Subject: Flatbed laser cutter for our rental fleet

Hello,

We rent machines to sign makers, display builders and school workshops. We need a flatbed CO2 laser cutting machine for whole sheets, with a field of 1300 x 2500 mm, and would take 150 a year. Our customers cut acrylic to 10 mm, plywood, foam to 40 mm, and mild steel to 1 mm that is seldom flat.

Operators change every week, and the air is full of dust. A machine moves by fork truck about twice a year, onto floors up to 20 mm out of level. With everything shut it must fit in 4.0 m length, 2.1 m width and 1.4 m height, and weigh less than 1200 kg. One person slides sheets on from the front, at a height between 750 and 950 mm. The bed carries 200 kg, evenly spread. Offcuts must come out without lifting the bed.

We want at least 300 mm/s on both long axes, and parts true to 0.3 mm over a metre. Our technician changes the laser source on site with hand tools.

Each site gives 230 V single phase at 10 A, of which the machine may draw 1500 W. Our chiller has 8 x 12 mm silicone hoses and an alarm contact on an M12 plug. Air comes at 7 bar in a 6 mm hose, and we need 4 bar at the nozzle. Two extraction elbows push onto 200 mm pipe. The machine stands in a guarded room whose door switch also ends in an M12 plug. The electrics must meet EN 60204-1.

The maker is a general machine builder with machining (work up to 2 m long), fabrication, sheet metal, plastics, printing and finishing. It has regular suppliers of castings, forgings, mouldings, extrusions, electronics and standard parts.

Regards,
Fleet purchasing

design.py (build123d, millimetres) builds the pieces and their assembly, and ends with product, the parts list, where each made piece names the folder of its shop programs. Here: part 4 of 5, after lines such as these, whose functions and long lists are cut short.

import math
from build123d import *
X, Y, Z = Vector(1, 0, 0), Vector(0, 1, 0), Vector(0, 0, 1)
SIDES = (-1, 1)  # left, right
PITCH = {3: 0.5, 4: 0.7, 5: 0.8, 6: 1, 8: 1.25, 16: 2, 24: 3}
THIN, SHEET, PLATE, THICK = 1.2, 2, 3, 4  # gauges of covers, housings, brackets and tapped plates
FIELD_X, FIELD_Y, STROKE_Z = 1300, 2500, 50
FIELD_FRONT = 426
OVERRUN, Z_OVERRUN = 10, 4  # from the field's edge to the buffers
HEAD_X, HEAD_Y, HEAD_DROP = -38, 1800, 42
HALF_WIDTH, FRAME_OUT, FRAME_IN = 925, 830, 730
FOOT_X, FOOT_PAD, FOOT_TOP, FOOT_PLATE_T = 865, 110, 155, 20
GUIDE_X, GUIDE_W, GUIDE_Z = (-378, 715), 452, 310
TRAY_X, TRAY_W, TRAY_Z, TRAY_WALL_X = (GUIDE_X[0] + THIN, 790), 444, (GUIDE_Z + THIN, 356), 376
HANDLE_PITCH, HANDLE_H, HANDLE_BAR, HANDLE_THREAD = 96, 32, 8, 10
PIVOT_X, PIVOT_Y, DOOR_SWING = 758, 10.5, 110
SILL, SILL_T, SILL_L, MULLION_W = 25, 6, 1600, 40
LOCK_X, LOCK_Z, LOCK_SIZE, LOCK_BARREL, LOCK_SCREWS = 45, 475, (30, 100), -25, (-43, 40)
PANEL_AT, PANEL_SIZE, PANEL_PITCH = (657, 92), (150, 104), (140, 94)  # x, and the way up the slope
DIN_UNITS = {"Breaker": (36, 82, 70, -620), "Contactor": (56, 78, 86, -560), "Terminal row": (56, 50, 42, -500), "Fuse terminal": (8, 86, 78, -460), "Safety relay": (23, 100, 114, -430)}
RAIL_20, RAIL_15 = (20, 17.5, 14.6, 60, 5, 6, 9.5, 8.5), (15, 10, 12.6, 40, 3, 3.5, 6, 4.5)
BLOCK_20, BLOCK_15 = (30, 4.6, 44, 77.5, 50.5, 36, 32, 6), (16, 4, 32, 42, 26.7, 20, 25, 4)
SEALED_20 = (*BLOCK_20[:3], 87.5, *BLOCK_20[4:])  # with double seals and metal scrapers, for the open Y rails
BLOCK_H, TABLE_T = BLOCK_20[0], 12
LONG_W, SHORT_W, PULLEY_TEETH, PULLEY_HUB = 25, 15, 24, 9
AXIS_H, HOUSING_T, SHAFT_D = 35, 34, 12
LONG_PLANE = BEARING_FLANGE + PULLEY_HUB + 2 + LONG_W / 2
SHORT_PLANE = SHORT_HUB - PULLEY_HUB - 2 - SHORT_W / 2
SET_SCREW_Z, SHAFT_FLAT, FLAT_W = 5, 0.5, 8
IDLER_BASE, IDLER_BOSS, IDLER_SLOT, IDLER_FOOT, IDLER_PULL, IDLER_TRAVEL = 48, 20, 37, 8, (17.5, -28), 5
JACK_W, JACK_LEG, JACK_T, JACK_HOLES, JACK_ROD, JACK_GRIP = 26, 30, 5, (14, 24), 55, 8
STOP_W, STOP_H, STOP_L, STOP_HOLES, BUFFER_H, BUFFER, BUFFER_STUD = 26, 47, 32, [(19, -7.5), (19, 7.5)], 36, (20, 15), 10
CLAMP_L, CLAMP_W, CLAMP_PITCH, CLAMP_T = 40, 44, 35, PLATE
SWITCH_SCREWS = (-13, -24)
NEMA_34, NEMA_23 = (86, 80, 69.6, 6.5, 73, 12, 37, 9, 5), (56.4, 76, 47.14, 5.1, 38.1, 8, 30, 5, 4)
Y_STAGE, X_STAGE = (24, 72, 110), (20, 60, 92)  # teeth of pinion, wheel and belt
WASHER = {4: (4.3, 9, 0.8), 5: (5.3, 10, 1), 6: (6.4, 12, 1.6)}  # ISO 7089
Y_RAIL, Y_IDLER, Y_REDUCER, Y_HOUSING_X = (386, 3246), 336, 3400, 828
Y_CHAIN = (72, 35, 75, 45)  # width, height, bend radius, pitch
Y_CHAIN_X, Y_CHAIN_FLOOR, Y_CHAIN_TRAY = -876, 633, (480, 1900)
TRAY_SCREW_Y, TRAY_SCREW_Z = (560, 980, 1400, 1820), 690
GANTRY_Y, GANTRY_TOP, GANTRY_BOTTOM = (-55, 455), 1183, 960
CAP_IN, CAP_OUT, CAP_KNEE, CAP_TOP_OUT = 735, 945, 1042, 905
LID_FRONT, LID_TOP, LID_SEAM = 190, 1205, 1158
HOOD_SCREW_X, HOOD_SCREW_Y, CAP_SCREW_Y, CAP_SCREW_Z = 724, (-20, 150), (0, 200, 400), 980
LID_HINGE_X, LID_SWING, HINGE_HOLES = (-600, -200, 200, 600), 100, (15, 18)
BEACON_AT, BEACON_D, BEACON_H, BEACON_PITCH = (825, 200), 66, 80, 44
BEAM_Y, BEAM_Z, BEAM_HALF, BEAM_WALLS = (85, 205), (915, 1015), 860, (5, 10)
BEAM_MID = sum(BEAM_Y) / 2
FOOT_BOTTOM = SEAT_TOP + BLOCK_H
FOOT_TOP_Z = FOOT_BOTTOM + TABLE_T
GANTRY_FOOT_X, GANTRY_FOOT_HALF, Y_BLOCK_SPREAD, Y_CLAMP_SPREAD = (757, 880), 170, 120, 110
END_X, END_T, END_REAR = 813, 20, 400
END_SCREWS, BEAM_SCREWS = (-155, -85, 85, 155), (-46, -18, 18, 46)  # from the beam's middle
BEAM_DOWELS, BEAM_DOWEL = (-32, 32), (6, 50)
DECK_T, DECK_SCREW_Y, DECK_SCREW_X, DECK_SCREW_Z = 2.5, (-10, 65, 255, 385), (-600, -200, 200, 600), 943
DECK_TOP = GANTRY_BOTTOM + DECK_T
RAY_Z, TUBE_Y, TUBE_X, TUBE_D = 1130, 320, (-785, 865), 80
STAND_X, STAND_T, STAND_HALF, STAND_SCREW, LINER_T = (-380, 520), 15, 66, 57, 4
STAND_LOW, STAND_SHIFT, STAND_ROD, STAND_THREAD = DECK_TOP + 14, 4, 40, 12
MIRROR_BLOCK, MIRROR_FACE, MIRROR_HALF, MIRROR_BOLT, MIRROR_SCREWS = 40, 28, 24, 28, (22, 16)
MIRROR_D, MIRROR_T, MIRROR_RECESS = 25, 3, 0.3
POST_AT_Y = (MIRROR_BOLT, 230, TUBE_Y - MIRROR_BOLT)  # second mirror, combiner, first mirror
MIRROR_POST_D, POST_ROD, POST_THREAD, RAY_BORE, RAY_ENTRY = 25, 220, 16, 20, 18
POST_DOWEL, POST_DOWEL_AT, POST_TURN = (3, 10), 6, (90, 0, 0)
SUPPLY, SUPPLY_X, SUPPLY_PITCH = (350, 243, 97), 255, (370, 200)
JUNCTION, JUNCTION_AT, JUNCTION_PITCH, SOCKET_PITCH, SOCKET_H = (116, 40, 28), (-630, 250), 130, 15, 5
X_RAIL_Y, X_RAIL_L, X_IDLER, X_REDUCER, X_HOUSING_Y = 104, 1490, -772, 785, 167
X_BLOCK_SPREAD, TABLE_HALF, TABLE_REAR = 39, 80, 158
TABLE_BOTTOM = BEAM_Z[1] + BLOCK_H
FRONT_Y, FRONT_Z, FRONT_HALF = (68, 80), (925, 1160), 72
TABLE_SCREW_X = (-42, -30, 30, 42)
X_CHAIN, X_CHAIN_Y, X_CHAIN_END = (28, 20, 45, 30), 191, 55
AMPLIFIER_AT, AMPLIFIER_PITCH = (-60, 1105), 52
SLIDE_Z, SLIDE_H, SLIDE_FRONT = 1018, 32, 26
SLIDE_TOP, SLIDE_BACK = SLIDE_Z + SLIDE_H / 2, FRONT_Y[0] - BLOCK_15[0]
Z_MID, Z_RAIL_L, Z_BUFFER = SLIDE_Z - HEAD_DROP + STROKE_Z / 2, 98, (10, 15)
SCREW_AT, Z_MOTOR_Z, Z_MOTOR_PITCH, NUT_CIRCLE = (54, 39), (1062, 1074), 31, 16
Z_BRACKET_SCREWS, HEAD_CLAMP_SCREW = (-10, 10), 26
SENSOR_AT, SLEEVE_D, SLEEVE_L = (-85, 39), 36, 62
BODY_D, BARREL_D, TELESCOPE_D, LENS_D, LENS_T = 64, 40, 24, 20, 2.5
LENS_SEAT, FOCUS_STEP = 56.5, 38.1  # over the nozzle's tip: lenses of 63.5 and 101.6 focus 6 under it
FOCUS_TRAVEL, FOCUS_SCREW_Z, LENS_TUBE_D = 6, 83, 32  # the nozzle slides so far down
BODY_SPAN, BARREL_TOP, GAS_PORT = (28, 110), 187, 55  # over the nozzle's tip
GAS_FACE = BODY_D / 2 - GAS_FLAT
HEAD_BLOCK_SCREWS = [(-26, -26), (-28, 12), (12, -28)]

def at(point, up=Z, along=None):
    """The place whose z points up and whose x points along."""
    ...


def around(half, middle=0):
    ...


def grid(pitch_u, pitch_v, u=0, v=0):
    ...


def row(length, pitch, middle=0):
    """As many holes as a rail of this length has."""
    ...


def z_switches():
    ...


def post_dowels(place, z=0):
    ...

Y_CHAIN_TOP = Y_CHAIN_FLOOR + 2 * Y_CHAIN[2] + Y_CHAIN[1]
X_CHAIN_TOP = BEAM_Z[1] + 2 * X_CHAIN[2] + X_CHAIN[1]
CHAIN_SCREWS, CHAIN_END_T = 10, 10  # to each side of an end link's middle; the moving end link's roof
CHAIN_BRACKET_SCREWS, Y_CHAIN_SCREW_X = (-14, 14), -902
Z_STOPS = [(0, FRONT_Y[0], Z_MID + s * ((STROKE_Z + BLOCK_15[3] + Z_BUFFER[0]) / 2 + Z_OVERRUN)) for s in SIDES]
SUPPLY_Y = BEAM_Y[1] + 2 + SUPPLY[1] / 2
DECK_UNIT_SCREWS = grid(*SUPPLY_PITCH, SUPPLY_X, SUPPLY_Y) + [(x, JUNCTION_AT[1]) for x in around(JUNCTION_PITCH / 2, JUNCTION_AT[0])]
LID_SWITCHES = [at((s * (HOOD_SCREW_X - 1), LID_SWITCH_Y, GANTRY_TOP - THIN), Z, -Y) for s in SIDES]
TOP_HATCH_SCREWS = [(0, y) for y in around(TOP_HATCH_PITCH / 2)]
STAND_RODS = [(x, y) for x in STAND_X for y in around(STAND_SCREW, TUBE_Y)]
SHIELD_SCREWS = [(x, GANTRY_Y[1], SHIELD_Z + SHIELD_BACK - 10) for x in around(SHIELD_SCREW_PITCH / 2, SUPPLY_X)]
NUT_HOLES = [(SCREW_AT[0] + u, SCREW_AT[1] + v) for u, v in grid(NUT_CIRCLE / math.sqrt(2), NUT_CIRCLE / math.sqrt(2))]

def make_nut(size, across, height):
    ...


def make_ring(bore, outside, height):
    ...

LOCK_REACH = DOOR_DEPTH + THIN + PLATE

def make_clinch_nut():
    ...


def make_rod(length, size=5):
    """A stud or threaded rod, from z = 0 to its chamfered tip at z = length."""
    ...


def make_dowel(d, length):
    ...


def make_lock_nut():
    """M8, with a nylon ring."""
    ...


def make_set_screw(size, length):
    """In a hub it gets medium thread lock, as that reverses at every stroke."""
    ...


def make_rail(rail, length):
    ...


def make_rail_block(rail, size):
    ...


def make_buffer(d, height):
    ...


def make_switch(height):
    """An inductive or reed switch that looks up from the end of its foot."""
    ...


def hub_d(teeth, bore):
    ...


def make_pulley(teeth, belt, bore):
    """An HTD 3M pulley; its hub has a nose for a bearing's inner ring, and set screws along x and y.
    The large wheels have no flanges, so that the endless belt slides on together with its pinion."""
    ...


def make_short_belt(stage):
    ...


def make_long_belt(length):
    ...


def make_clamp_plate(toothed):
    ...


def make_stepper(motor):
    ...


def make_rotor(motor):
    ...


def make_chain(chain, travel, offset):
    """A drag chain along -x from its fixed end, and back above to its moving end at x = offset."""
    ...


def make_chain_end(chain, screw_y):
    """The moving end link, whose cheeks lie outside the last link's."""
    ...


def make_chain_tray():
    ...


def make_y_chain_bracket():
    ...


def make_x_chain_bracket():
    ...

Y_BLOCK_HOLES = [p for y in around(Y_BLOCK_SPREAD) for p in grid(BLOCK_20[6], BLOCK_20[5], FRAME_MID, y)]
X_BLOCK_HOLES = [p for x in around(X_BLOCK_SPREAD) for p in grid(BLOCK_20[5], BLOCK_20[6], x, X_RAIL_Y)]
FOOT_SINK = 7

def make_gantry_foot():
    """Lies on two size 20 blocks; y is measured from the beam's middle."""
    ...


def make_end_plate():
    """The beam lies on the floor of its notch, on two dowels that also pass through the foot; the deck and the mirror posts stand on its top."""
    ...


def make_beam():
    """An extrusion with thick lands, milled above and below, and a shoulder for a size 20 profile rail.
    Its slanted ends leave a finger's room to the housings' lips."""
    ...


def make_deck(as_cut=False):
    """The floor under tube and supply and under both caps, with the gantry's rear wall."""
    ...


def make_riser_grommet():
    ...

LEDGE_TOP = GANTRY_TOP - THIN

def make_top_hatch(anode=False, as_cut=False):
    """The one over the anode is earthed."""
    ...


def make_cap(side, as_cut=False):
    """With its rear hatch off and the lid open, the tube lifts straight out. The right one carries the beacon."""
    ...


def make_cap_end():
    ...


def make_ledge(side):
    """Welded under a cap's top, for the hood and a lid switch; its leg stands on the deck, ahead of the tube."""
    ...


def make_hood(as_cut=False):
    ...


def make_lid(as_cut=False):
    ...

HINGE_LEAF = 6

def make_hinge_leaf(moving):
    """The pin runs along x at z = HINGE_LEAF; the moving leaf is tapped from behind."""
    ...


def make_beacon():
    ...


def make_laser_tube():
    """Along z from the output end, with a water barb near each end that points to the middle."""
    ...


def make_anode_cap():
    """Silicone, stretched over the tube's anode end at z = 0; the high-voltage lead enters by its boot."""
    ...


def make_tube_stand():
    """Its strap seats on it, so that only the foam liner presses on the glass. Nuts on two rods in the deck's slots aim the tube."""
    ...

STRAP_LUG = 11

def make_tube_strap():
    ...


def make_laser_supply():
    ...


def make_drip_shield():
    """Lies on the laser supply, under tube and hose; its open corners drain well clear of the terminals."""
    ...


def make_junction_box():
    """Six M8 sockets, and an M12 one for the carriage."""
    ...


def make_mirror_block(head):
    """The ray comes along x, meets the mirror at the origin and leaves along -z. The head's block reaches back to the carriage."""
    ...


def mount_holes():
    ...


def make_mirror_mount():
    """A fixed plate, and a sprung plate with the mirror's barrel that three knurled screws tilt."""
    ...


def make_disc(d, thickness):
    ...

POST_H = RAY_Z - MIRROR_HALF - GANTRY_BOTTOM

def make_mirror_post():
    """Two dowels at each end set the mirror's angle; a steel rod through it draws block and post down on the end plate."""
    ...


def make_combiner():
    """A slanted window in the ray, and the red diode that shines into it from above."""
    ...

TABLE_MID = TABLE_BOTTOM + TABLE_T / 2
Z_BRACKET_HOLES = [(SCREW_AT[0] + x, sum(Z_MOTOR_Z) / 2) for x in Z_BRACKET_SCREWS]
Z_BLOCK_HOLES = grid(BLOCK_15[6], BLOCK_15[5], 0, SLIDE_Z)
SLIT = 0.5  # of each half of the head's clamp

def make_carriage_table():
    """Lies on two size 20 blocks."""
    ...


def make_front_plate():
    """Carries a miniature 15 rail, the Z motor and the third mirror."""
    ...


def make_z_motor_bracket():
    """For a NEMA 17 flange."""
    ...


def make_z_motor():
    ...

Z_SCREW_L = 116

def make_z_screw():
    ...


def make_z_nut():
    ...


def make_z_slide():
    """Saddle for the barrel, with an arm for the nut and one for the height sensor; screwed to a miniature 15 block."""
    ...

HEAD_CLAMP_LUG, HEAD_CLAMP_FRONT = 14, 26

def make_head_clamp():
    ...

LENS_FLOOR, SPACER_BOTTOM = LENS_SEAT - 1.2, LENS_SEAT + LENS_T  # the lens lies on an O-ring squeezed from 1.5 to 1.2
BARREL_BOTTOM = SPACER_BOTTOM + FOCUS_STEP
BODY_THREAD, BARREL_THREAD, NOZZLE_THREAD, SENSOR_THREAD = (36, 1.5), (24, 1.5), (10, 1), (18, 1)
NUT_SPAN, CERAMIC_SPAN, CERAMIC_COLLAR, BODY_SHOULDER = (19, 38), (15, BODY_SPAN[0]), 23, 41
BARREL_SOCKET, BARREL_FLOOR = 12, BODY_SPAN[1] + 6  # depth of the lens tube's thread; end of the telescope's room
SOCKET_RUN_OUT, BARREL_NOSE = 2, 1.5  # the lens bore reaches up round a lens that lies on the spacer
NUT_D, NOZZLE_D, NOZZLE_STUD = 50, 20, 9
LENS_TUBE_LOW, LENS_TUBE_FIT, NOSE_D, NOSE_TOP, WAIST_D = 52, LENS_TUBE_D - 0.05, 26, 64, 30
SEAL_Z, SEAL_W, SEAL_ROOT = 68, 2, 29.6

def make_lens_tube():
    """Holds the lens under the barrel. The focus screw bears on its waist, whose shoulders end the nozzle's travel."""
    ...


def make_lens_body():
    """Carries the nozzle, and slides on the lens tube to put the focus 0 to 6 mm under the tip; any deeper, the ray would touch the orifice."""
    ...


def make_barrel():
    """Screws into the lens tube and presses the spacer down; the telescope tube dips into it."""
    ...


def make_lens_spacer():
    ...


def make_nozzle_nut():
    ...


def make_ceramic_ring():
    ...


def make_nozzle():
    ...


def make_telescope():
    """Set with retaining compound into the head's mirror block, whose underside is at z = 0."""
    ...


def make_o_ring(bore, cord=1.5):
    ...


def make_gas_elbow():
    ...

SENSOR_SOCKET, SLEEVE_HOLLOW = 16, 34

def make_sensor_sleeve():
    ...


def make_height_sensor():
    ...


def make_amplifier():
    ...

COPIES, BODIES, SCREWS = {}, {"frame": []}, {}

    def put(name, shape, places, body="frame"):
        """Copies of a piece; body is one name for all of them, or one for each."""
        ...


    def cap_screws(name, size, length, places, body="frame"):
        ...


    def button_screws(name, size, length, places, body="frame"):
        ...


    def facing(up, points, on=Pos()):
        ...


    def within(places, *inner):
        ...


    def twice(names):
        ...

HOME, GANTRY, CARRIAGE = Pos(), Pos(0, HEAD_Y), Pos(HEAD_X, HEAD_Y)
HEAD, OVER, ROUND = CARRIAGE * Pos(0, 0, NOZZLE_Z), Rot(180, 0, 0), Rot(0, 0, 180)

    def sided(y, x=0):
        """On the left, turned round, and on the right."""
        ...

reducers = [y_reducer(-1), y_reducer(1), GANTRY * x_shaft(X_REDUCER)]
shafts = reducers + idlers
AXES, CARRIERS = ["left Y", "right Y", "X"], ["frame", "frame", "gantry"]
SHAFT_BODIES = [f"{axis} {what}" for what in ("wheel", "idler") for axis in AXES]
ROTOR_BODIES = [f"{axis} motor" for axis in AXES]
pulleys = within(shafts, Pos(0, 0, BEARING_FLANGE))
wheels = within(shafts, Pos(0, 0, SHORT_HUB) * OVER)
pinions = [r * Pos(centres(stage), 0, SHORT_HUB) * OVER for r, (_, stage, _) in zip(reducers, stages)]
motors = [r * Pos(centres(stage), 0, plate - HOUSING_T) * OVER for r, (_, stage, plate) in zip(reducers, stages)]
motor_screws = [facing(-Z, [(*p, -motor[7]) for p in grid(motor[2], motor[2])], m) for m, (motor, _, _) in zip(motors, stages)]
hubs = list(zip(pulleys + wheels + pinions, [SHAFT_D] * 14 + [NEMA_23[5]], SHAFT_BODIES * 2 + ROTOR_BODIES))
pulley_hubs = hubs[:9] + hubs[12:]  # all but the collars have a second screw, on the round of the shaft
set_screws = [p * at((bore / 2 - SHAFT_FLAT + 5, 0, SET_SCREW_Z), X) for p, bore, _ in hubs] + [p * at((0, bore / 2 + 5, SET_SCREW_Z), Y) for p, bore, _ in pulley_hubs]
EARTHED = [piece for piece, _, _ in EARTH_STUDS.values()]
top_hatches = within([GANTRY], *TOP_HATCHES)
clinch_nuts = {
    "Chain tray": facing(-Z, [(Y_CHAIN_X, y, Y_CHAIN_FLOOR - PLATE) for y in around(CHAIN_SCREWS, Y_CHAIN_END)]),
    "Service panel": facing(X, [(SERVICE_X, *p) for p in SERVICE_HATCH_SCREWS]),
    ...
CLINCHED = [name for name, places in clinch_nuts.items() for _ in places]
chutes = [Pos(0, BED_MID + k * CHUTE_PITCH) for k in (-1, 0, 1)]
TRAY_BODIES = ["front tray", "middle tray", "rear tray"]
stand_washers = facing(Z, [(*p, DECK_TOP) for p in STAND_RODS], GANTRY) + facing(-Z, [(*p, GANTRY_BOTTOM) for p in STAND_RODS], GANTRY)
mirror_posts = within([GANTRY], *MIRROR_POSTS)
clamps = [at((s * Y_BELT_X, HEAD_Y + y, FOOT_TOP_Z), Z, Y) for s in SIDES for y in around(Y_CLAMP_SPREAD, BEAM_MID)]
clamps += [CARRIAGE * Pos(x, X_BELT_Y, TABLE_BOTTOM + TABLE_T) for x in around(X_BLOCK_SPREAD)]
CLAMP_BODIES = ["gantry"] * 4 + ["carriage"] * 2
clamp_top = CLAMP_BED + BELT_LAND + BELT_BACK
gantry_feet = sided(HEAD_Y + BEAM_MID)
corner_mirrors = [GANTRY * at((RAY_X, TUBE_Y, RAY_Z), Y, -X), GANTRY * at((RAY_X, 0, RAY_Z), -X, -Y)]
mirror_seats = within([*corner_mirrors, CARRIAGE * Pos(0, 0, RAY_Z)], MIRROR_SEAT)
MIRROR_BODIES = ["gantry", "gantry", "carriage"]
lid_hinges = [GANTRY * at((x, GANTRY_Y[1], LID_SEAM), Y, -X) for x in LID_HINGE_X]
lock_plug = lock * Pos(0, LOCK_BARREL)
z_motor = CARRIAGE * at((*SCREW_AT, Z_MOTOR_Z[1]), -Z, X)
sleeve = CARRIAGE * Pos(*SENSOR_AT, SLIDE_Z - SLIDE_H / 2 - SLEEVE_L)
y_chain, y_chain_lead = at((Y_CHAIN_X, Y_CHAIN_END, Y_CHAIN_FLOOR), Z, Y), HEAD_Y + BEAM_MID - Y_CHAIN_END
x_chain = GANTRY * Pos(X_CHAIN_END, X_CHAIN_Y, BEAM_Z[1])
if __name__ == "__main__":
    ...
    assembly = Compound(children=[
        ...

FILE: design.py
        *put("Belt pulley", make_pulley(PULLEY_TEETH, LONG_W, SHAFT_D), pulleys, SHAFT_BODIES),  # Belt pulley
        *put("Y wheel", make_pulley(Y_STAGE[1], SHORT_W, SHAFT_D), wheels[:2], SHAFT_BODIES[:2]),  # Y wheel
        *put("X wheel", make_pulley(X_STAGE[1], SHORT_W, SHAFT_D), wheels[2:3], SHAFT_BODIES[2]),  # X wheel
        *put("Y pinion", make_pulley(Y_STAGE[0], SHORT_W, NEMA_34[5]), pinions[:2], ROTOR_BODIES[:2]),  # Y pinion
        *put("X pinion", make_pulley(X_STAGE[0], SHORT_W, NEMA_23[5]), pinions[2:], ROTOR_BODIES[2]),  # X pinion
        *put("Set screw", make_set_screw(4, 5), set_screws, [body for _, _, body in hubs + pulley_hubs]),  # Set screw
        *put("Y motor", make_stepper(NEMA_34), motors[:2]),  # Y motor
        *put("Y rotor", make_rotor(NEMA_34), motors[:2], ROTOR_BODIES[:2]),  # Y rotor
        *put("X motor", make_stepper(NEMA_23), motors[2:], "gantry"),  # X motor
        *put("X rotor", make_rotor(NEMA_23), motors[2:], ROTOR_BODIES[2]),  # X rotor
        *put("Y motor washer", make_ring(*WASHER[5]), motor_screws[0] + motor_screws[1]),  # Y motor washer
        *put("X motor washer", make_ring(*WASHER[4]), motor_screws[2], "gantry"),  # X motor washer
        *cap_screws("Y motor screw", 5, 20, within(motor_screws[0] + motor_screws[1], Pos(0, 0, WASHER[5][2]))),  # Y motor screw
        *cap_screws("X motor screw", 4, 12, within(motor_screws[2], Pos(0, 0, WASHER[4][2])), "gantry"),  # X motor screw
        *put("Y reducer belt", make_short_belt(Y_STAGE), within(reducers[:2], Pos(0, 0, SHORT_PLANE))),  # Y reducer belt
        *put("X reducer belt", make_short_belt(X_STAGE), within(reducers[2:], Pos(0, 0, SHORT_PLANE)), "gantry"),  # X reducer belt
        *put("Y belt", make_long_belt(Y_REDUCER - Y_IDLER), within(reducers[:2], Pos(0, 0, LONG_PLANE))),  # Y belt
        *put("X belt", make_long_belt(X_REDUCER - X_IDLER), within(reducers[2:], Pos(0, 0, LONG_PLANE)), "gantry"),  # X belt
        *put("Belt clamp bed", make_clamp_plate(True), clamps, CLAMP_BODIES),  # Belt clamp bed
        *put("Belt clamp cap", make_clamp_plate(False), within(clamps, Pos(0, 0, clamp_top)), CLAMP_BODIES),  # Belt clamp cap
        *cap_screws("Belt clamp screw", 4, 16, within(clamps, *[Pos(0, y, clamp_top + CLAMP_T) for y in around(CLAMP_PITCH / 2)]), twice(CLAMP_BODIES)),  # Belt clamp screw
        *put("Chain tray", make_chain_tray(), [HOME]),  # Chain tray
        *put("Clinch nut", make_clinch_nut(), sum(clinch_nuts.values(), []), ["frame" if name in ("Chain tray", "Service panel") else "gantry" for name in CLINCHED]),  # Clinch nut
        *button_screws("Chain tray screw", 5, 10, facing(-X, [(-FRAME_OUT - PLATE, y, TRAY_SCREW_Z) for y in TRAY_SCREW_Y])),  # Chain tray screw
        *put("Y drag chain", make_chain(Y_CHAIN, FIELD_Y, y_chain_lead), [y_chain]),  # Y drag chain
        *put("X drag chain", make_chain(X_CHAIN, FIELD_X, HEAD_X), [x_chain], "gantry"),  # X drag chain
        *button_screws("Chain screw with thread lock", 4, 8, within([y_chain, x_chain], *[Pos(x, 0, 2) for x in around(CHAIN_SCREWS)]), twice(CARRIERS[1:])),  # Chain screw with thread lock
        *put("Y chain end", make_chain_end(Y_CHAIN, Y_CHAIN_X - Y_CHAIN_SCREW_X), [at((Y_CHAIN_X, HEAD_Y + BEAM_MID, Y_CHAIN_TOP), Z, Y)], "gantry"),  # Y chain end
        *put("X chain end", make_chain_end(X_CHAIN, 0), [CARRIAGE * Pos(X_CHAIN_END, X_CHAIN_Y, X_CHAIN_TOP)], "carriage"),  # X chain end
        *put("Y chain bracket", make_y_chain_bracket(), [GANTRY], "gantry"),  # Y chain bracket
        *put("X chain bracket", make_x_chain_bracket(), [CARRIAGE], "carriage"),  # X chain bracket
        *button_screws("Chain end screw with thread lock", 4, 12, facing(Z, [(Y_CHAIN_SCREW_X, y, Y_CHAIN_TOP + CHAIN_END_T + PLATE) for y in around(CHAIN_SCREWS, BEAM_MID)], GANTRY)
                       + facing(Z, [(x, X_CHAIN_Y, X_CHAIN_TOP + CHAIN_END_T + PLATE) for x in around(CHAIN_SCREWS, X_CHAIN_END)], CARRIAGE), twice(["gantry", "carriage"])),  # Chain end screw with thread lock
        *cap_screws("Y chain bracket screw with thread lock", 5, 12, facing(-X, [(-GANTRY_FOOT_X[1] - PLATE, BEAM_MID + y, FOOT_BOTTOM + TABLE_T / 2) for y in CHAIN_BRACKET_SCREWS], GANTRY), "gantry"),  # Y chain bracket screw with thread lock
        *cap_screws("X chain bracket screw with thread lock", 4, 12, facing(Y, [(x, FRONT_Y[1] + PLATE, FRONT_Z[1] - 10) for x in around(CHAIN_SCREWS, X_CHAIN_END)], CARRIAGE), "carriage"),  # X chain bracket screw with thread lock

        *put("Gantry foot", make_gantry_foot(), gantry_feet, "gantry"),  # Gantry foot
        *put("End plate", make_end_plate(), [Pos(s * END_X, HEAD_Y) for s in SIDES], "gantry"),  # End plate
        *put("Beam", make_beam(), [GANTRY], "gantry"),  # Beam
        *cap_screws("End plate screw", 6, 16, within(gantry_feet, *facing(-Z, [(END_X, y, FOOT_BOTTOM + FOOT_SINK) for y in END_SCREWS])), "gantry"),  # End plate screw
        *cap_screws("Beam screw", 6, 45, within(gantry_feet, *facing(-Z, [(END_X, y, FOOT_BOTTOM + FOOT_SINK) for y in BEAM_SCREWS])), "gantry"),  # Beam screw
        *put("Beam dowel", make_dowel(*BEAM_DOWEL), within(gantry_feet, *[Pos(END_X, y, FOOT_BOTTOM) for y in BEAM_DOWELS]), "gantry"),  # Beam dowel
        *cap_screws("Y block screw", 5, 12, within(gantry_feet, *[Pos(*p, FOOT_TOP_Z - 5) for p in Y_BLOCK_HOLES]), "gantry"),  # Y block screw
        *put("X rail", make_rail(RAIL_20, X_RAIL_L), [GANTRY * Pos(0, X_RAIL_Y, BEAM_Z[1])], "gantry"),  # X rail
        *cap_screws("X rail screw", 5, 20, facing(Z, [(x, X_RAIL_Y, BEAM_Z[1] + RAIL_20[1] - RAIL_20[7]) for x in row(X_RAIL_L, RAIL_20[3])], GANTRY), "gantry"),  # X rail screw
        *put("Gantry deck", make_deck(), [GANTRY], "gantry"),  # Gantry deck
        *put("Riser grommet", make_riser_grommet(), [GANTRY], "gantry"),  # Riser grommet
        *button_screws("Deck screw with thread lock", 5, 12, facing(Z, [(s * END_X, y, DECK_TOP) for s in SIDES for y in DECK_SCREW_Y], GANTRY), "gantry"),  # Deck screw with thread lock
        *button_screws("Deck rim screw with thread lock", 4, 10, facing(Y, [(x, BEAM_Y[1] + DECK_T, DECK_SCREW_Z) for x in DECK_SCREW_X], GANTRY), "gantry"),  # Deck rim screw with thread lock
        *put("Laser supply", make_laser_supply(), [GANTRY * Pos(SUPPLY_X, SUPPLY_Y, DECK_TOP)], "gantry"),  # Laser supply
        *put("Junction box", make_junction_box(), [GANTRY * Pos(*JUNCTION_AT, DECK_TOP)], "gantry"),  # Junction box
        *button_screws("Supply screw with thread lock", 4, 8, facing(Z, [(*p, DECK_TOP + 2) for p in DECK_UNIT_SCREWS], GANTRY), "gantry"),  # Supply screw with thread lock
        *put("Tube stand", make_tube_stand(), [GANTRY * Pos(x, TUBE_Y) for x in STAND_X], "gantry"),  # Tube stand
        *put("Stand rod", make_rod(-STAND_ROD), [GANTRY * Pos(*p, STAND_LOW + STAND_THREAD - 2) for p in STAND_RODS], "gantry"),  # Stand rod
        *put("Stand washer", make_ring(*WASHER[5]), stand_washers, "gantry"),  # Stand washer
        *put("Stand nut", make_nut(5, 8, 4.7), within(stand_washers, Pos(0, 0, WASHER[5][2])), "gantry"),  # Stand nut
        *put("Drip shield", make_drip_shield(), [GANTRY], "gantry"),  # Drip shield
        *button_screws("Shield screw", 4, 8, facing(Y, SHIELD_SCREWS, GANTRY), "gantry"),  # Shield screw
        *put("Laser tube", make_laser_tube(), [GANTRY * at((TUBE_X[0], TUBE_Y, RAY_Z), X, Z)], "gantry"),  # Laser tube
        *put("Anode cap", make_anode_cap(), [GANTRY * at((TUBE_X[1], TUBE_Y, RAY_Z), X, Z)], "gantry"),  # Anode cap
        *put("Tube liner", make_ring(TUBE_D - 0.6, TUBE_D + 2 * LINER_T + 0.6, STAND_T), facing(X, [(x - STAND_T / 2, TUBE_Y, RAY_Z) for x in STAND_X], GANTRY), "gantry"),  # Tube liner
        *put("Tube strap", make_tube_strap(), [GANTRY * Pos(x, TUBE_Y) for x in STAND_X], "gantry"),  # Tube strap
        *cap_screws("Strap screw", 5, 20, facing(Z, [(*p, RAY_Z + STRAP_LUG) for p in STAND_RODS], GANTRY), "gantry"),  # Strap screw
        *put("Mirror post", make_mirror_post(), mirror_posts, "gantry"),  # Mirror post
        *put("Post dowel", make_dowel(*POST_DOWEL), [Pos(p) for post in mirror_posts for z in (0, POST_H) for p in post_dowels(post, z - POST_DOWEL[1] / 2)], "gantry"),  # Post dowel
        *put("Corner mirror block", make_mirror_block(False), corner_mirrors, "gantry"),  # Corner mirror block
        *put("Beam combiner", make_combiner(), [GANTRY * Pos(-END_X, POST_AT_Y[1], RAY_Z)], "gantry"),  # Beam combiner
        *put("Mirror post rod", make_rod(-POST_ROD, 8), within(mirror_posts, Pos(0, 0, POST_ROD - POST_THREAD + 2)), "gantry"),  # Mirror post rod
        *put("Mirror post nut", make_lock_nut(), within(mirror_posts, Pos(0, 0, POST_H + 2 * MIRROR_HALF)), "gantry"),  # Mirror post nut
        *put("Mirror mount", make_mirror_mount(), mirror_seats, MIRROR_BODIES),  # Mirror mount
        *put("Mirror", make_disc(MIRROR_D, MIRROR_T), within(mirror_seats, Pos(0, 0, MIRROR_RECESS)), MIRROR_BODIES),  # Mirror
        *cap_screws("Mirror mount screw", 4, 12, within(mirror_seats, *[Pos(*p, 5) for p in mount_holes()]), twice(MIRROR_BODIES)),  # Mirror mount screw
        *put("Left cap", make_cap(-1), [GANTRY], "gantry"),  # Left cap
        *put("Right cap", make_cap(1), [GANTRY], "gantry"),  # Right cap
        *put("Cap end", make_cap_end(), [sided(HEAD_Y + y)[k] for k in (0, 1) for y in (GANTRY_Y[0] + THIN / 2, GANTRY_Y[1] - THIN / 2)], "gantry"),  # Cap end
        *put("Left ledge", make_ledge(-1), [GANTRY], "gantry"),  # Left ledge
        *put("Right ledge", make_ledge(1), [GANTRY], "gantry"),  # Right ledge
        *button_screws("Cap screw", 4, 6, [GANTRY * at((s * CAP_OUT, y, CAP_SCREW_Z), X * s) for s in SIDES for y in CAP_SCREW_Y], "gantry"),  # Cap screw
        *put("Beacon", make_beacon(), [GANTRY * Pos(*BEACON_AT, GANTRY_TOP)], "gantry"),  # Beacon
        *button_screws("Beacon screw", 4, 10, facing(-Z, [(x, BEACON_AT[1], LEDGE_TOP) for x in around(BEACON_PITCH / 2, BEACON_AT[0])], GANTRY), "gantry"),  # Beacon screw
        *put("Lid switch", make_switch(LID_TOP - GANTRY_TOP - 2), within([GANTRY], *LID_SWITCHES), "gantry"),  # Lid switch
        *cap_screws("Lid switch screw", 3, 10, within(within([GANTRY], *LID_SWITCHES), *[Pos(x, 0, 5) for x in SWITCH_SCREWS]), "gantry"),  # Lid switch screw
        *put("Hood", make_hood(), [GANTRY], "gantry"),  # Hood
        *button_screws("Hood screw with thread lock", 4, 8, facing(Z, [(s * HOOD_SCREW_X, y, GANTRY_TOP) for s in SIDES for y in HOOD_SCREW_Y], GANTRY), "gantry"),  # Hood screw with thread lock
        *put("Mirror hatch", make_top_hatch(), top_hatches[:3], "gantry"),  # Mirror hatch
        *put("Anode hatch", make_top_hatch(True), [GANTRY], "gantry"),  # Anode hatch
        *button_screws("Top hatch screw", 4, 6, within(top_hatches, *[Pos(*p, THIN) for p in TOP_HATCH_SCREWS]), "gantry"),  # Top hatch screw
        *put("Tube lid", make_lid(), [GANTRY], "lid"),  # Tube lid
        *put("Fixed hinge leaf", make_hinge_leaf(False), lid_hinges, "gantry"),  # Fixed hinge leaf
        *put("Moving hinge leaf", make_hinge_leaf(True), lid_hinges, "lid"),  # Moving hinge leaf
        *button_screws("Fixed leaf screw", 4, 12, within(lid_hinges, *[Pos(x, -HINGE_HOLES[1], HINGE_LEAF) for x in around(HINGE_HOLES[0])]), "gantry"),  # Fixed leaf screw
        *button_screws("Moving leaf screw with thread lock", 4, 6, within(lid_hinges, *facing(-Z, [(x, HINGE_HOLES[1], -THIN) for x in around(HINGE_HOLES[0])])), "lid"),  # Moving leaf screw with thread lock

        *put("X rail block", make_rail_block(RAIL_20, BLOCK_20), [CARRIAGE * Pos(x, X_RAIL_Y, BEAM_Z[1]) for x in around(X_BLOCK_SPREAD)], "carriage"),  # X rail block
        *put("Carriage table", make_carriage_table(), [CARRIAGE], "carriage"),  # Carriage table
        *cap_screws("X block screw", 5, 12, facing(Z, [(*p, TABLE_BOTTOM + TABLE_T - 5) for p in X_BLOCK_HOLES], CARRIAGE), "carriage"),  # X block screw
        *put("Front plate", make_front_plate(), [CARRIAGE], "carriage"),  # Front plate
        *cap_screws("Front plate screw", 5, 16, facing(-Y, [(x, FRONT_Y[0] + 5, TABLE_MID) for x in TABLE_SCREW_X], CARRIAGE), "carriage"),  # Front plate screw
        *put("Z rail", make_rail(RAIL_15, Z_RAIL_L), [CARRIAGE * at((0, FRONT_Y[0], Z_MID), -Y, Z)], "carriage"),  # Z rail
        *cap_screws("Z rail screw", 3, 12, facing(-Y, [(0, FRONT_Y[0] - RAIL_15[1] + RAIL_15[7], z) for z in row(Z_RAIL_L, RAIL_15[3], Z_MID)], CARRIAGE), "carriage"),  # Z rail screw
        *put("Z buffer", make_buffer(*Z_BUFFER), facing(-Y, Z_STOPS, CARRIAGE), "carriage"),  # Z buffer
        *put("Z limit switch", make_switch(BLOCK_15[0] - 2), within([CARRIAGE], *z_switches()), "carriage"),  # Z limit switch
        *cap_screws("Z switch screw", 3, 12, within(within([CARRIAGE], *z_switches()), *[Pos(x, 0, 5) for x in SWITCH_SCREWS]), "carriage"),  # Z switch screw
        *put("Z motor bracket", make_z_motor_bracket(), [CARRIAGE], "carriage"),  # Z motor bracket
        *cap_screws("Z bracket screw", 5, 20, facing(Y, [(x, FRONT_Y[1], z) for x, z in Z_BRACKET_HOLES], CARRIAGE), "carriage"),  # Z bracket screw
        *put("Z motor", make_z_motor(), [z_motor], "carriage"),  # Z motor
        *cap_screws("Z motor screw", 3, 12, facing(Z, [(*p, TABLE_T - 4) for p in grid(Z_MOTOR_PITCH, Z_MOTOR_PITCH)], z_motor), "carriage"),  # Z motor screw
        *put("Lead screw", make_z_screw(), [z_motor], "Z motor"),  # Lead screw
        *put("Head mirror block", make_mirror_block(True), [CARRIAGE * Pos(0, 0, RAY_Z)], "carriage"),  # Head mirror block
        *cap_screws("Head mirror screw", 5, 20, facing(Y, [(x, FRONT_Y[1], RAY_Z + z) for x, z in HEAD_BLOCK_SCREWS], CARRIAGE), "carriage"),  # Head mirror screw
        *put("Telescope tube", make_telescope(), [CARRIAGE * Pos(0, 0, RAY_Z - MIRROR_BLOCK)], "carriage"),  # Telescope tube
        *put("Gap amplifier", make_amplifier(), [CARRIAGE * at((AMPLIFIER_AT[0], FRONT_Y[0], AMPLIFIER_AT[1]), -Y, X)], "carriage"),  # Gap amplifier
        *cap_screws("Amplifier screw with thread lock", 3, 8, facing(-Y, [(AMPLIFIER_AT[0], FRONT_Y[0] - 2, z) for z in around(AMPLIFIER_PITCH / 2, AMPLIFIER_AT[1])], CARRIAGE), "carriage"),  # Amplifier screw with thread lock

        *put("Z rail block", make_rail_block(RAIL_15, BLOCK_15), [CARRIAGE * at((0, FRONT_Y[0], SLIDE_Z), -Y, Z)], "head"),  # Z rail block
        *put("Z slide", make_z_slide(), [CARRIAGE], "head"),  # Z slide
        *cap_screws("Z block screw", 3, 30, facing(-Y, [(x, SLIDE_FRONT - 0.5, z) for x, z in Z_BLOCK_HOLES], CARRIAGE), "head"),  # Z block screw
        *put("Lead nut", make_z_nut(), [CARRIAGE * Pos(*SCREW_AT, SLIDE_TOP)], "head"),  # Lead nut
        *cap_screws("Lead nut screw", 3, 35, facing(-Z, [(*p, SLIDE_TOP - SLIDE_H) for p in NUT_HOLES], CARRIAGE), "head"),  # Lead nut screw
        *put("Head clamp", make_head_clamp(), [CARRIAGE], "head"),  # Head clamp
        *cap_screws("Head clamp screw", 5, 25, facing(-Y, [(s * HEAD_CLAMP_SCREW, -SLIT - HEAD_CLAMP_LUG, SLIDE_Z) for s in SIDES], CARRIAGE), "head"),  # Head clamp screw
        *put("Barrel", make_barrel(), [HEAD], "head"),  # Barrel
        *put("Lens tube", make_lens_tube(), [HEAD], "head"),  # Lens tube
        *put("Lens tube O-ring", make_o_ring(29), [HEAD * Pos(0, 0, SEAL_Z)], "head"),  # Lens tube O-ring
        *put("Lens body", make_lens_body(), [HEAD], "nozzle"),  # Lens body
        *cap_screws("Focus screw", 6, 20, facing(-Y, [(0, -WAIST_D / 2 - 20, FOCUS_SCREW_Z)], HEAD), "nozzle"),  # Focus screw
        *put("Lens", make_disc(LENS_D, LENS_T), [HEAD * Pos(0, 0, LENS_SEAT)], "head"),  # Lens
        *put("Lens O-ring", make_o_ring(17), [HEAD * Pos(0, 0, (LENS_FLOOR + LENS_SEAT) / 2)], "head"),  # Lens O-ring
        *put("Lens spacer", make_lens_spacer(), [HEAD * Pos(0, 0, SPACER_BOTTOM)], "head"),  # Lens spacer
        *put("Ceramic ring", make_ceramic_ring(), [HEAD], "nozzle"),  # Ceramic ring

        *put("Nozzle nut", make_nozzle_nut(), [HEAD], "nozzle"),  # Nozzle nut
        *put("Nozzle", make_nozzle(), [HEAD], "nozzle"),  # Nozzle
        *put("Gas elbow", make_gas_elbow(), [HEAD * at((GAS_FACE, 0, GAS_PORT), X, Z)], "nozzle"),  # Gas elbow
        *put("Sensor sleeve", make_sensor_sleeve(), [sleeve], "head"),  # Sensor sleeve
        *put("Height sensor", make_height_sensor(), [sleeve], "head"),  # Height sensor
        *cap_screws("Sleeve screw", 8, 45, [CARRIAGE * Pos(*SENSOR_AT, SLIDE_TOP)], "head"),  # Sleeve screw
    ])

    # ------------------------------------------------------------ pieces

    WHITE, RED, BLACK, NATURAL = "#ebece6 paint", "#a81c28 anodised", "#1c1c1e anodised", "aluminium"
    S235, DC01, ALLOY, EXTRUDED = "mild steel S235", "steel DC01", "aluminium 6061-T6", "aluminium 6063-T6"

    def made(material, finish, *names):
        return {name: {"folder": name.lower().replace(" ", "_"), "material": material, "finish": finish} for name in names}

    def bought(what, material, finish, grams, threads=(), **more):
        return {"bought": what, "material": material, "finish": finish, "grams": grams, **({"threads": list(threads)} if threads else {}), **more}

    def thread(male, size, start, end):
        d, pitch = size if isinstance(size, tuple) else (size, PITCH[size])
        return {"male": male, "d": d, "pitch": pitch, "from": list(start), "to": list(end)}

    def tapped(size, points, top, bottom):
        return [thread(False, size, (*p, top), (*p, bottom)) for p in points]

    def axial(male, size, start, end):
        return [thread(male, size, (0, 0, start), (0, 0, end))]

    def pulley(teeth, belt, bore, grams):
        return bought(f"timing pulley HTD 3M, {teeth} teeth, {belt} mm belt, bore {bore}", "aluminium 6061", NATURAL, grams,
                      [thread(False, 4, *[way * (d / 2) + Z * SET_SCREW_Z for d in (bore, hub_d(teeth, bore))]) for way in (X, Y)])

    def belt(what, grams):
        return bought(f"timing belt HTD 3M, 3 mm pitch, {what}", "rubber", "black rubber", grams, flexible=True)

    def runner(what, rail, size, grams):
        return bought(what, "bearing steel", "ground steel", grams, tapped(rail[4], grid(size[5], size[6]), size[0], size[0] - size[7]))

    Y_MOTOR = "NEMA stepper motor 34, 86 x 80, D shaft 12, 4.5 N m, 5.5 A"
    X_MOTOR = "NEMA stepper motor 23, 56 x 76, D shaft 8, 1.9 N m, 2.8 A"
    Z_MOTOR = "lead screw stepper motor 17 x 40, Tr8 x 2, 116 long, 0.42 N m, 1.7 A"
    BEARING, HINGE, LOCK = "flanged ball bearing F6201-2RS C3, 12 x 32 x 10", "torque hinge 50 x 54, 2.5 N m", "flush cam lock 30 x 100"
    PANEL, MOUNT = "control panel with 3.5 inch LCD and membrane keys, 24 V 3 W", "kinematic mirror mount with molybdenum mirror 25 x 3"
    Y_DRAG, X_DRAG = "drag chain 25 x 65, R75, with end links", "drag chain 15 x 22, R45, with end links"
    OPERATOR = axial(True, (22, 1), 0, -16)
    SWITCH = "inductive proximity switch NPN, 24 V, 4 mm range on aluminium, {} high"

    pieces = {
        **made(S235, WHITE, "Foot plate", "Corner post", "Post", "Foot gusset", "Lower rail", "Service rail", "Cross tube", "Frame gusset", "Left top beam", "Right top beam",
               "Bearer", "Feed sill", "Fork pocket", "Door sill", "Mullion", "Housing front", "Housing rear", "Left ledge", "Right ledge", "Side carrier", "Reducer pad", "Gantry deck"),
        **made(S235, "#8d918c paint", "Back panel"), **made(S235, "steel", "Left rail seat", "Right rail seat"),
        **made(S235, "black paint", "Middle carrier", "Inlet plate"),
        **made(S235, "zinc steel", "Tension bracket", "Chain tray", "Y chain bracket", "X chain bracket", "Lock tongue", "Belt clamp cap"),
        **made(DC01, WHITE, "Rear deck", "Service panel", "Side housing A", "Side housing B", "Front cover", "Rear cover", "Cabinet shell", "Left cabinet side", "Right cabinet side",
               "Left door", "Right door", "Side hatch", "Left cap", "Right cap", "Cap end", "Hood", "Tube lid", "Service hatch", "Mirror hatch", "Anode hatch", "Drip shield"),
        **made(DC01, "#6b6d69 paint", "Debris tray", "Tray wall"),
        **made(DC01, "black paint", "Hopper", "Hopper end", "Hopper ridge", "Exhaust spigot", "Tray guide"),
        **made(EXTRUDED, BLACK, "Blade"), **made(EXTRUDED, NATURAL, "Beam"),
        **made(ALLOY, BLACK, "Gantry foot", "End plate", "Corner mirror block", "Carriage table", "Front plate", "Z motor bracket", "Telescope tube", "Lens tube", "Lens spacer"),
        **made(ALLOY, NATURAL, "Y reducer bracket", "X reducer bracket", "Idler block", "Stop block", "Tube stand", "Tube strap", "Mirror post", "Nozzle nut"),
        **made(ALLOY, RED, "Head mirror block", "Z slide", "Head clamp", "Barrel", "Lens body", "Sensor sleeve"),
        **made("steel C45", "ground steel", "Pulley shaft", "Idler shaft"), **made("copper", "copper", "Nozzle"), **made("FR4", "green", "Interlock board"),
        **SCREWS,
        "Set screw": {"bought": "ISO4026 M4x5"}, "Foot nut": {"bought": "ISO4032 M24", "finish": "blackened steel"}, "Lens O-ring": {"bought": "ORING 17x1.5"},
        "Board standoff": {"bought": "STANDOFF M3x10"}, "Hatch standoff": {"bought": "STANDOFF M4x10"}, "Clinch nut": {"bought": "CLINCH M4"},
        "Earth stud": {"bought": "STUD M5x12"}, "Earth nut": {"bought": "ISO4032 M5"}, "Y motor washer": {"bought": "ISO7089 M5"}, "X motor washer": {"bought": "ISO7089 M4"},
        "Tension rod": {"bought": f"ROD M5x{JACK_ROD}"}, "Tension nut": {"bought": "ISO4032 M5"}, "Idler washer": {"bought": "ISO7089 M6"},
        "Stand rod": {"bought": f"ROD M5x{STAND_ROD}"}, "Stand nut": {"bought": "ISO4032 M5"}, "Stand washer": {"bought": "ISO7089 M5"},
        "Mirror post rod": {"bought": f"ROD M8x{POST_ROD}"}, "Mirror post nut": {"bought": "ISO7040 M8"}, "Lens tube O-ring": {"bought": "ORING 29x1.5"},
        "Post dowel": {"bought": "ISO2338 {}x{}".format(*POST_DOWEL)}, "Beam dowel": {"bought": "ISO2338 {}x{}".format(*BEAM_DOWEL)},
        "Levelling screw": {"bought": "ISO4026 M6x12"}, "Seat grout": bought("pourable epoxy chocking resin", "resin", "grey plastic", 1050),
        "Seat washer": bought("large or penny washer ISO7093 M5, 15 x 1, zinc steel", "mild steel", "zinc steel", 1.21),
        "Bow handle": bought("bow handle 96 x 32, tapped M4", "aluminium", BLACK, 35, tapped(4, [(x, 0) for x in around(HANDLE_PITCH / 2)], 0, HANDLE_THREAD)),
        "Levelling foot": bought("levelling foot M24 x 120, base 110, 2000 kg", "steel", "black paint", 1500, axial(True, 24, 75, FOOT_TOP)),
        "Feed ball": bought("ball transfer unit 15, cup 24, sealed, 50 kg", "steel", "zinc steel", 45),
        "Water bulkhead": bought("bulkhead union M16 x 1.5 with 9 mm barbs for silicone hose 8 x 12", "brass", "brass", 36, axial(True, (16, 1.5), 0, -12)),
        "Air bulkhead": bought("bulkhead union M16 x 1.5 with clamp nuts for 6 mm hose, 10 bar", "brass", "brass", 48, axial(True, (16, 1.5), 0, -12)),
        "Mains inlet": bought("mains inlet socket, circular, keyed, IP67 with moulded lead, 3 poles, 230 V 10 A", "PA6", "black plastic", 18, axial(True, (16, 1.5), 0, -12)),
        "Earth lug": bought("ring lug M5 for the earth wire", "copper", "tin", 1),
        "Earth lock washer": bought("serrated lock washer 5.3 x 10", "spring steel", "zinc steel", 0.3),
        "Interlock socket": bought("circular panel socket, A-coded, IP67 with moulded lead, 4 poles, 24 V 4 A", "brass", "chrome", 20, axial(True, (16, 1.5), 0, -12)),
        "Inlet nut": bought("flat lock nut M16 x 1.5", "brass", "brass", 9, axial(False, (16, 1.5), 0, 5)),
        "Flow switch": bought("water flow switch, 9 mm barbs, reed contact, 24 V 0.5 A", "brass", "brass", 160, tapped(4, [(-18, 0), (18, 0)], 0, 9)),
        "Air valve": bought("solenoid valve 2/2 with regulator, push-in ports 6, 24 V 5 W, 8 bar", "aluminium", NATURAL, 260, tapped(4, [(-18, 0), (18, 0)], 0, 9)),
        "Grommet": bought("rubber grommet 60 x 66", "rubber", "black rubber", 12), "Riser grommet": bought("rubber grommet strip for 2.5 mm sheet, 240 long", "rubber", "black rubber", 8),
        "Cable duct": bought("slotted wiring duct 60 x 60", "PVC", "grey plastic", 620),
        "Top-hat rail": bought("top-hat rail TS 35 x 7.5", "steel", "zinc steel", 103),
        "Breaker": bought("circuit breaker 2 poles C10 with 30 mA residual-current trip, type A, 230 V, clip for TS 35", "PA6", "white plastic", 220),
        "Contactor": bought("contactor 18 A, coil 24 V DC with diode, NC mirror contact, clip for TS 35", "PA6", "dark grey plastic", 480),
        "Safety relay": bought("safety relay 24 V DC, three NO safety contacts 6 A, monitored reset with feedback loop, clip for TS 35", "PA6", "#e0b020 plastic", 200),
        "Terminal row": bought("terminal blocks 9 x 4 mm2, two levels, three with earth foot, clip for TS 35", "PA6", "grey plastic", 110),
        "Fuse terminal": bought("terminal block 4 mm2, two levels, the upper with a swing-out fuse 5 x 20, T 1.6 A, clip for TS 35", "PA6", "black plastic", 35),
        "Drive supply": bought("switching supply with mounting ears, 230 V to 48 V, 480 W, 10 A", "aluminium", NATURAL, 950),
        "Logic supply": bought("switching supply with mounting ears, 230 V to 24 V, 150 W, 6.5 A", "aluminium", NATURAL, 480),
        "Y driver": bought("stepper driver 48 V, 7.2 A", "aluminium", "black paint", 600),
        "X and Z driver": bought("stepper driver 48 V, 4.2 A", "aluminium", "black paint", 280),
        "Controller": bought("DSP laser controller, 4 axes, 24 V 10 W", "steel", "light grey paint", 700),
        "Height controller": bought("capacitive height controller, 24 V 5 W", "steel", "dark grey paint", 350),
        "Door washer": bought("nylon spacer 5.3 x 10 x 3", "PA6", "white plastic", 0.2),
        "Door pivot": bought("pivot screw M6, pin 5 x 10", "steel", "zinc steel", 4, axial(True, 6, 0, -SILL_T)),
        "Lock body": bought(LOCK, "zinc", "#9a9c98 paint", 110, tapped(4, [(0, y) for y in LOCK_SCREWS], 0, 5.5)),
        "Lock plug": bought(LOCK, "zinc", "chrome", 30, axial(False, 5, -LOCK_REACH - 2.8, 7.2 - LOCK_REACH)),
        "Cabinet fan": bought("axial fan 120 x 120 x 25, 24 V 4 W, 135 m3/h", "PBT-GF30", "black plastic", 150),
        "Control panel": bought(PANEL, "ABS", "#7d817f plastic", 260, tapped(3, grid(*PANEL_PITCH), 0, 6.5)),
        "Display": bought(PANEL, "glass", "#39464f plastic", 10),
        "Stop collar": bought("yellow collar 62 for a 22 mm stop button", "ABS", "#e0b020 plastic", 6),
        "Emergency stop button": bought("emergency stop button 22 mm, 40 mm head, twist release", "PA6", "#b8321e plastic", 35, OPERATOR),
        "Key switch": bought("panel key switch 22 mm, 2 positions, maintained", "zinc", "chrome", 50, OPERATOR),
        "Reset button": bought("industrial push button 22 mm, momentary, flush", "PA6", "#d8a830 plastic", 20, OPERATOR),
        "Contact block": bought("contact block with collar nut for 22 mm operators, 1 NO + 1 NC, 10 A", "PA6", "black plastic", 35, axial(False, (22, 1), 0, -17)),
        **{f"{kind} socket": bought(f"panel feed-through 22 mm, {plug} socket at both ends", "PA6", "black plastic", 14, OPERATOR) for kind, plug in (("USB", "USB A"), ("Ethernet", "RJ45"))},
        "Socket nut": bought("flat lock nut M22 x 1", "PA6", "black plastic", 2, axial(False, (22, 1), 0, 6)),
        "Back seal": bought("self-adhesive EPDM foam tape 21 x 3, pressed to 2", "foam", "black rubber", 15),
        "Y rail": bought("profile rail 20, 2860 long", "bearing steel", "ground steel", 6320),
        "X rail": bought("profile rail 20, 1490 long", "bearing steel", "ground steel", 3290),
        "Z rail": bought("profile rail miniature 15, 98 long", "bearing steel", "ground steel", 104),
        "Y rail block": runner("profile rail block 20, light preload, double seals and metal scrapers, 17.8 kN", RAIL_20, SEALED_20, 310),
        "X rail block": runner("profile rail block 20, light preload, 17.8 kN", RAIL_20, BLOCK_20, 300),
        "Z rail block": runner("profile rail block miniature 15, light preload, 4.61 kN", RAIL_15, BLOCK_15, 59),
        "Buffer": bought("rubber buffer 20 x 15, stud M6", "rubber", "black rubber", 12, axial(True, 6, 0, -BUFFER_STUD)),
        "Z buffer": bought("stop pin 10 x 15, steel 8.8 with urethane buffer sleeve, stud M6", "steel", "black rubber", 8, axial(True, 6, 0, -BUFFER_STUD)),
        "Limit switch": bought(SWITCH.format(28) + ", home and limit", "PBT-GF30", "#2a62b8 plastic", 12),
        "Z limit switch": bought(SWITCH.format(14) + ", home and limit", "PBT-GF30", "#2a62b8 plastic", 8),
        "Lid switch": bought("magnetic reed switch with bias magnet, 24 V 0.5 A, 20 high", "PBT-GF30", "black plastic", 10),
        "Bearing outer ring": bought(BEARING, "bearing steel", "ground steel", 29), "Bearing inner ring": bought(BEARING, "bearing steel", "ground steel", 11),
        "Belt pulley": pulley(PULLEY_TEETH, LONG_W, SHAFT_D, 27),
        "Y wheel": pulley(Y_STAGE[1], SHORT_W, SHAFT_D, 190), "X wheel": pulley(X_STAGE[1], SHORT_W, SHAFT_D, 132),
        "Shaft collar": bought("stepped shaft collar 12 x 22 x 9", "steel", "zinc steel", 18, [thread(False, 4, (SHAFT_D / 2, 0, SET_SCREW_Z), (SHAFT_D / 2 + 5, 0, SET_SCREW_Z))]),
        "Y pinion": pulley(Y_STAGE[0], SHORT_W, NEMA_34[5], 20), "X pinion": pulley(X_STAGE[0], SHORT_W, NEMA_23[5], 16),
        "Y motor": bought(Y_MOTOR, "laminated steel", "black paint", 1550), "Y rotor": bought(Y_MOTOR, "steel", "ground steel", 750),
        "X motor": bought(X_MOTOR, "laminated steel", "black paint", 750), "X rotor": bought(X_MOTOR, "steel", "ground steel", 300),
        "Z motor": bought(Z_MOTOR, "laminated steel", "black paint", 215, tapped(3, grid(Z_MOTOR_PITCH, Z_MOTOR_PITCH), 0, -4.5)),
        "Lead screw": bought(Z_MOTOR, "stainless steel 304", "rolled steel", 100, axial(True, (8, 2), 3, Z_SCREW_L)),
        "Lead nut": bought(Z_MOTOR, "brass", "brass", 14, axial(False, (8, 2), -10, 3.5) + tapped(3, [(x - SCREW_AT[0], y - SCREW_AT[1]) for x, y in NUT_HOLES], 0, 3.5)),
        "Y reducer belt": belt("15 wide, endless, 330 long", 11), "X reducer belt": belt("15 wide, endless, 276 long", 9),
        "Y belt": belt("25 wide, steel cords, open, 6020 long", 360), "X belt": belt("25 wide, steel cords, open, 3150 long", 190),
        "Belt clamp bed": bought("toothed clamp plate HTD 3M for 25 wide", "aluminium", NATURAL, 17),
        "Y drag chain": bought(Y_DRAG, "PA6-GF30", "black plastic", 1500), "X drag chain": bought(X_DRAG, "PA6-GF30", "black plastic", 260),
        "Y chain end": bought(Y_DRAG, "PA6-GF30", "black plastic", 35, tapped(4, [(x, Y_CHAIN_X - Y_CHAIN_SCREW_X) for x in around(CHAIN_SCREWS)], CHAIN_END_T, 0.2)),
        "X chain end": bought(X_DRAG, "PA6-GF30", "black plastic", 15, tapped(4, [(x, 0) for x in around(CHAIN_SCREWS)], CHAIN_END_T, 0.2)),
        "Laser supply": bought("CO2 laser power supply 230 V 650 W, 40 kV 38 mA, with fan", "steel", "dark grey paint", 5200),
        "Junction box": bought("passive sensor junction box, 6 keyed M8 sockets of 4 poles and one M12 of 8 poles, 24 V", "PBT-GF30", "#e0b020 plastic", 140),
        "Laser tube": bought("CO2 laser tube 130 W, 80 x 1650, water cooled", "glass", "clear", 4600),
        "Tube liner": bought("silicone foam band 15 x 6, pressed to 4", "foam", "black rubber", 8),
        "Anode cap": bought("silicone high-voltage cap for a 42 mm tube end, wall 6, 60 kV", "silicone", "#b8321e plastic", 60),
        "Beam combiner": bought("beam combiner with red pointer diode, 24 V 0.1 W", "aluminium", BLACK, 150),
        "Mirror mount": bought(MOUNT, "aluminium", BLACK, 85), "Mirror": bought(MOUNT, "molybdenum", "chrome", 15),
        "Beacon": bought("warning beacon 66 mm, red, LED, 24 V 2 W", "PC", "#a81c28 plastic", 130, tapped(4, [(x, 0) for x in around(BEACON_PITCH / 2)], 0, 10)),
        "Fixed hinge leaf": bought(HINGE, "zinc", "black paint", 55),
        "Moving hinge leaf": bought(HINGE, "zinc", "black paint", 45, tapped(4, [(x, HINGE_HOLES[1]) for x in around(HINGE_HOLES[0])], 0, HINGE_LEAF)),
        "Gap amplifier": bought("capacitive gap amplifier, 24 V 1 W", "aluminium", NATURAL, 60),
        "Lens": bought("zinc selenide lens 20, f 63.5", "glass", "#e8a020 plastic", 4),
        "Ceramic ring": bought("ceramic nozzle ring 28, M10 x 1, with face seal and sensing terminal", "ceramic", "white plastic", 30, axial(False, NOZZLE_THREAD, *CERAMIC_SPAN)),
        "Gas elbow": bought("compact brass angle fitting M5 for 6 mm tube, 10 bar", "brass", "brass", 8, axial(True, 5, 0, -4)),
        "Height sensor": bought("optical distance sensor M18, range 5 to 60 mm, 24 V 1 W", "stainless steel 304", "light grey plastic", 55, axial(True, SENSOR_THREAD, 0, SENSOR_SOCKET - 2)),
    }
    for name, threads in {
        "Lens body": axial(True, BODY_THREAD, BODY_SPAN[0], BODY_SHOULDER - 3),
        "Lens tube": axial(False, BARREL_THREAD, BODY_SPAN[1], BODY_SPAN[1] - BARREL_SOCKET),
        "Barrel": axial(True, BARREL_THREAD, BARREL_BOTTOM + BARREL_NOSE, BODY_SPAN[1] - 3),
        "Nozzle nut": axial(False, BODY_THREAD, NUT_SPAN[1], BODY_SPAN[0]),
        "Nozzle": axial(True, NOZZLE_THREAD, CERAMIC_SPAN[0] + 2, CERAMIC_SPAN[0] + NOZZLE_STUD),
        "Tube stand": tapped(5, [(0, y) for y in around(STAND_SCREW)], STAND_LOW, STAND_LOW + STAND_THREAD),
        "Idler block": [thread(False, 5, *[(s * x, IDLER_PULL[0] - AXIS_H, IDLER_PULL[1]) for x in (IDLER_BOSS, IDLER_BOSS - JACK_GRIP - 1)]) for s in SIDES],
        "End plate": tapped(8, [(0, y) for y in POST_AT_Y], GANTRY_BOTTOM, GANTRY_BOTTOM - POST_THREAD),
    }.items():
        pieces[name]["threads"] = threads

    # ------------------------------------------------------------ joins

    def each(*names):
        """The copies of pieces; a name with a number is that copy."""
        return [copy for name in names for copy in COPIES.get(name, [name])]

    def some(name, index, count=1):
        """The index-th run of count copies."""
        return each(name)[index * count:(index + 1) * count]

    def joined(how, these, those):
        """Shares the first copies evenly among the second."""
        return [[copy, those[k * len(those) // len(these)], how] for k, copy in enumerate(these)]

    all_posts = each("Corner post-1", "Corner post-2", "Post", "Corner post-3", "Corner post-4")
    all_rails = each("Lower rail")[:4] + each("Service rail", "Lower rail-5")
    front_lengths, rear_lengths = each("Side housing A-1", "Side housing B-2"), each("Side housing B-1", "Side housing A-2")
    beams, housings = each("Left top beam", "Right top beam"), each("Y reducer bracket", "X reducer bracket", "Idler block")
    joins = [
        # MIG fillet welds on the frame, TIG on sheet
        *joined("weld", all_posts, each("Foot plate")), *joined("weld", each("Foot gusset"), all_posts), *joined("weld", each("Foot gusset"), each("Foot plate")),
        *joined("weld", all_rails, all_posts[:6]), *joined("weld", all_rails, all_posts[2:]), *joined("weld", all_posts, each("Cross tube")),
        *[[pocket, rail, "weld"] for pocket in each("Fork pocket") for rail in all_rails[2:4]],
        *joined("weld", all_posts, beams * 4), *joined("weld", each("Frame gusset"), all_posts[:4]), *joined("weld", each("Frame gusset"), all_rails[:2] * 2),
        *[[copy, beam, "weld"] for copy in each("Bearer", "Feed sill") for beam in beams], *joined("weld", each("Reducer pad"), beams),
        *joined("glue", each("Seat grout"), beams), *joined("glue", each("Seat grout"), each("Left rail seat", "Right rail seat")),
        *[join for name in ("Hopper end", "Hopper ridge", "Exhaust spigot") for join in joined("weld", each(name), each("Hopper"))], [*each("Hopper"), "weld"],
        *joined("weld", each("Tray guide-1", "Tray guide-2", "Tray guide-2", "Tray guide-3"), each("Hopper")), *joined("weld", each("Tray wall"), each("Debris tray")),
        *joined("weld", each("Housing front"), front_lengths), *joined("weld", each("Housing rear"), rear_lengths), *joined("weld", rear_lengths, front_lengths),
        *joined("weld", each("Left cabinet side", "Right cabinet side", "Door sill"), each("Cabinet shell")), *joined("weld", each("Door sill"), each("Mullion")),
        *joined("weld", each("Cap end"), each("Left cap", "Right cap")), *joined("weld", each("Left ledge", "Right ledge"), each("Left cap", "Right cap")),
        *joined("glue", each("Feed ball"), each("Feed sill")), *joined("press", each("Hatch standoff"), each("Side hatch")),
        *joined("press", each("Board standoff"), each("Back panel")), *joined("glue", each("Telescope tube", "Display"), each("Head mirror block", "Control panel")),
        *joined("press", each("Earth stud"), each(*EARTHED)), *joined("press", each("Clinch nut"), each(*CLINCHED)), *joined("glue", each("Back seal"), each("Back panel")),
        *joined("press", each("Beam dowel"), each("End plate")), *joined("press", each("Post dowel"), each("Mirror post")), *joined("press", each("Anode cap"), each("Laser tube")),
        *joined("press", each("Bearing outer ring"), housings), *joined("press", each("Bearing inner ring"), each("Pulley shaft", "Idler shaft")),
        *joined("snap", each("Grommet"), each("Back panel")), *joined("snap", each("Riser grommet"), each("Gantry deck")),
        *joined("clamp", each(*DIN_UNITS), each("Top-hat rail")),
        *joined("clamp", each("Head clamp"), each("Barrel")), *joined("clamp", each("Tube strap"), each("Tube liner")), *joined("clamp", each("Tube liner"), each("Laser tube")),
        *[[blade, carrier, "rests"] for blade in each("Blade") for carrier in each("Side carrier", "Middle carrier")],
    ]

    # ------------------------------------------------------------ motion

    def hinge(name, on, point, axis, **more):
        return {"name": name, "type": "hinge", "on": on, "moves": name, "at": list(point), "axis": list(axis), **more}

    def slide(name, on, moves, point, axis, low, length, overrun=0):
        return {"name": name, "type": "slide", "on": on, "moves": moves, "at": list(point), "axis": list(axis), "range": [low - overrun, low + length + overrun]}

    turning = [-X, -X, Y]  # the way each axis's shafts turn as it advances
    joints = [
        slide("Y", "frame", "gantry", (0, HEAD_Y + BEAM_MID, FOOT_BOTTOM), Y, FIELD_FRONT - HEAD_Y, FIELD_Y, OVERRUN),
        slide("X", "gantry", "carriage", (HEAD_X, HEAD_Y + X_RAIL_Y, TABLE_BOTTOM), X, -FIELD_X / 2 - HEAD_X, FIELD_X, OVERRUN),
        slide("Z", "carriage", "head", (HEAD_X, HEAD_Y + SLIDE_BACK, SLIDE_Z), Z, -HEAD_DROP, STROKE_Z, Z_OVERRUN),
        *[hinge(name, on, place.position, way) for name, on, place, way in zip(SHAFT_BODIES + ROTOR_BODIES, CARRIERS * 3, shafts + motors, turning * 3)],
        hinge("Z motor", "carriage", z_motor.position, Z),
        hinge("lid", "gantry", (0, HEAD_Y + GANTRY_Y[1] + HINGE_LEAF, LID_SEAM), -X, range=[0, LID_SWING], holds_by=["Fixed hinge leaf-1", "Moving hinge leaf-1"]),
        hinge("right door", "frame", (PIVOT_X, PIVOT_Y, LOCK_Z), Z, range=[0, DOOR_SWING], after={"lock": 90}),
        hinge("left door", "frame", (-PIVOT_X, PIVOT_Y, LOCK_Z), -Z, range=[0, DOOR_SWING], after={"lock": 90, "right door": 90}),
        hinge("lock", "right door", lock_plug.position, -Y, range=[0, 90], holds_by=["Lock body-1", "Lock plug-1"]),  # a quarter turn, with stops and detents inside the lock
        {**slide("focus", "head", "nozzle", HEAD.position + Z * FOCUS_SCREW_Z, Z, -FOCUS_TRAVEL, FOCUS_TRAVEL), "holds_by": ["Focus screw-1", "Lens tube-1"]},
        *[{**slide(name, "frame", name, place.position + Z * TRAY_Z[0], X, 0, GUIDE_X[1] - GUIDE_X[0]), "comes_out": True} for name, place in zip(TRAY_BODIES, chutes)],
    ]
    end_stops = {
        "Y": [["Gantry foot-1", "Buffer-1"], ["Gantry foot-1", "Buffer-2"]],
        "X": [["Carriage table-1", "Buffer-5"], ["Carriage table-1", "Buffer-6"]],
        "Z": [["Z rail block-1", "Z buffer-1"], ["Z rail block-1", "Z buffer-2"]],
        "focus": [["Focus screw-1", "Lens tube-1"]] * 2,
        **{name: [[tray, guide]] for name, tray, guide in zip(TRAY_BODIES, each("Debris tray"), each("Tray guide"))},
    }
    long_belts, short_belts = each("Y belt", "X belt"), each("Y reducer belt", "X reducer belt")
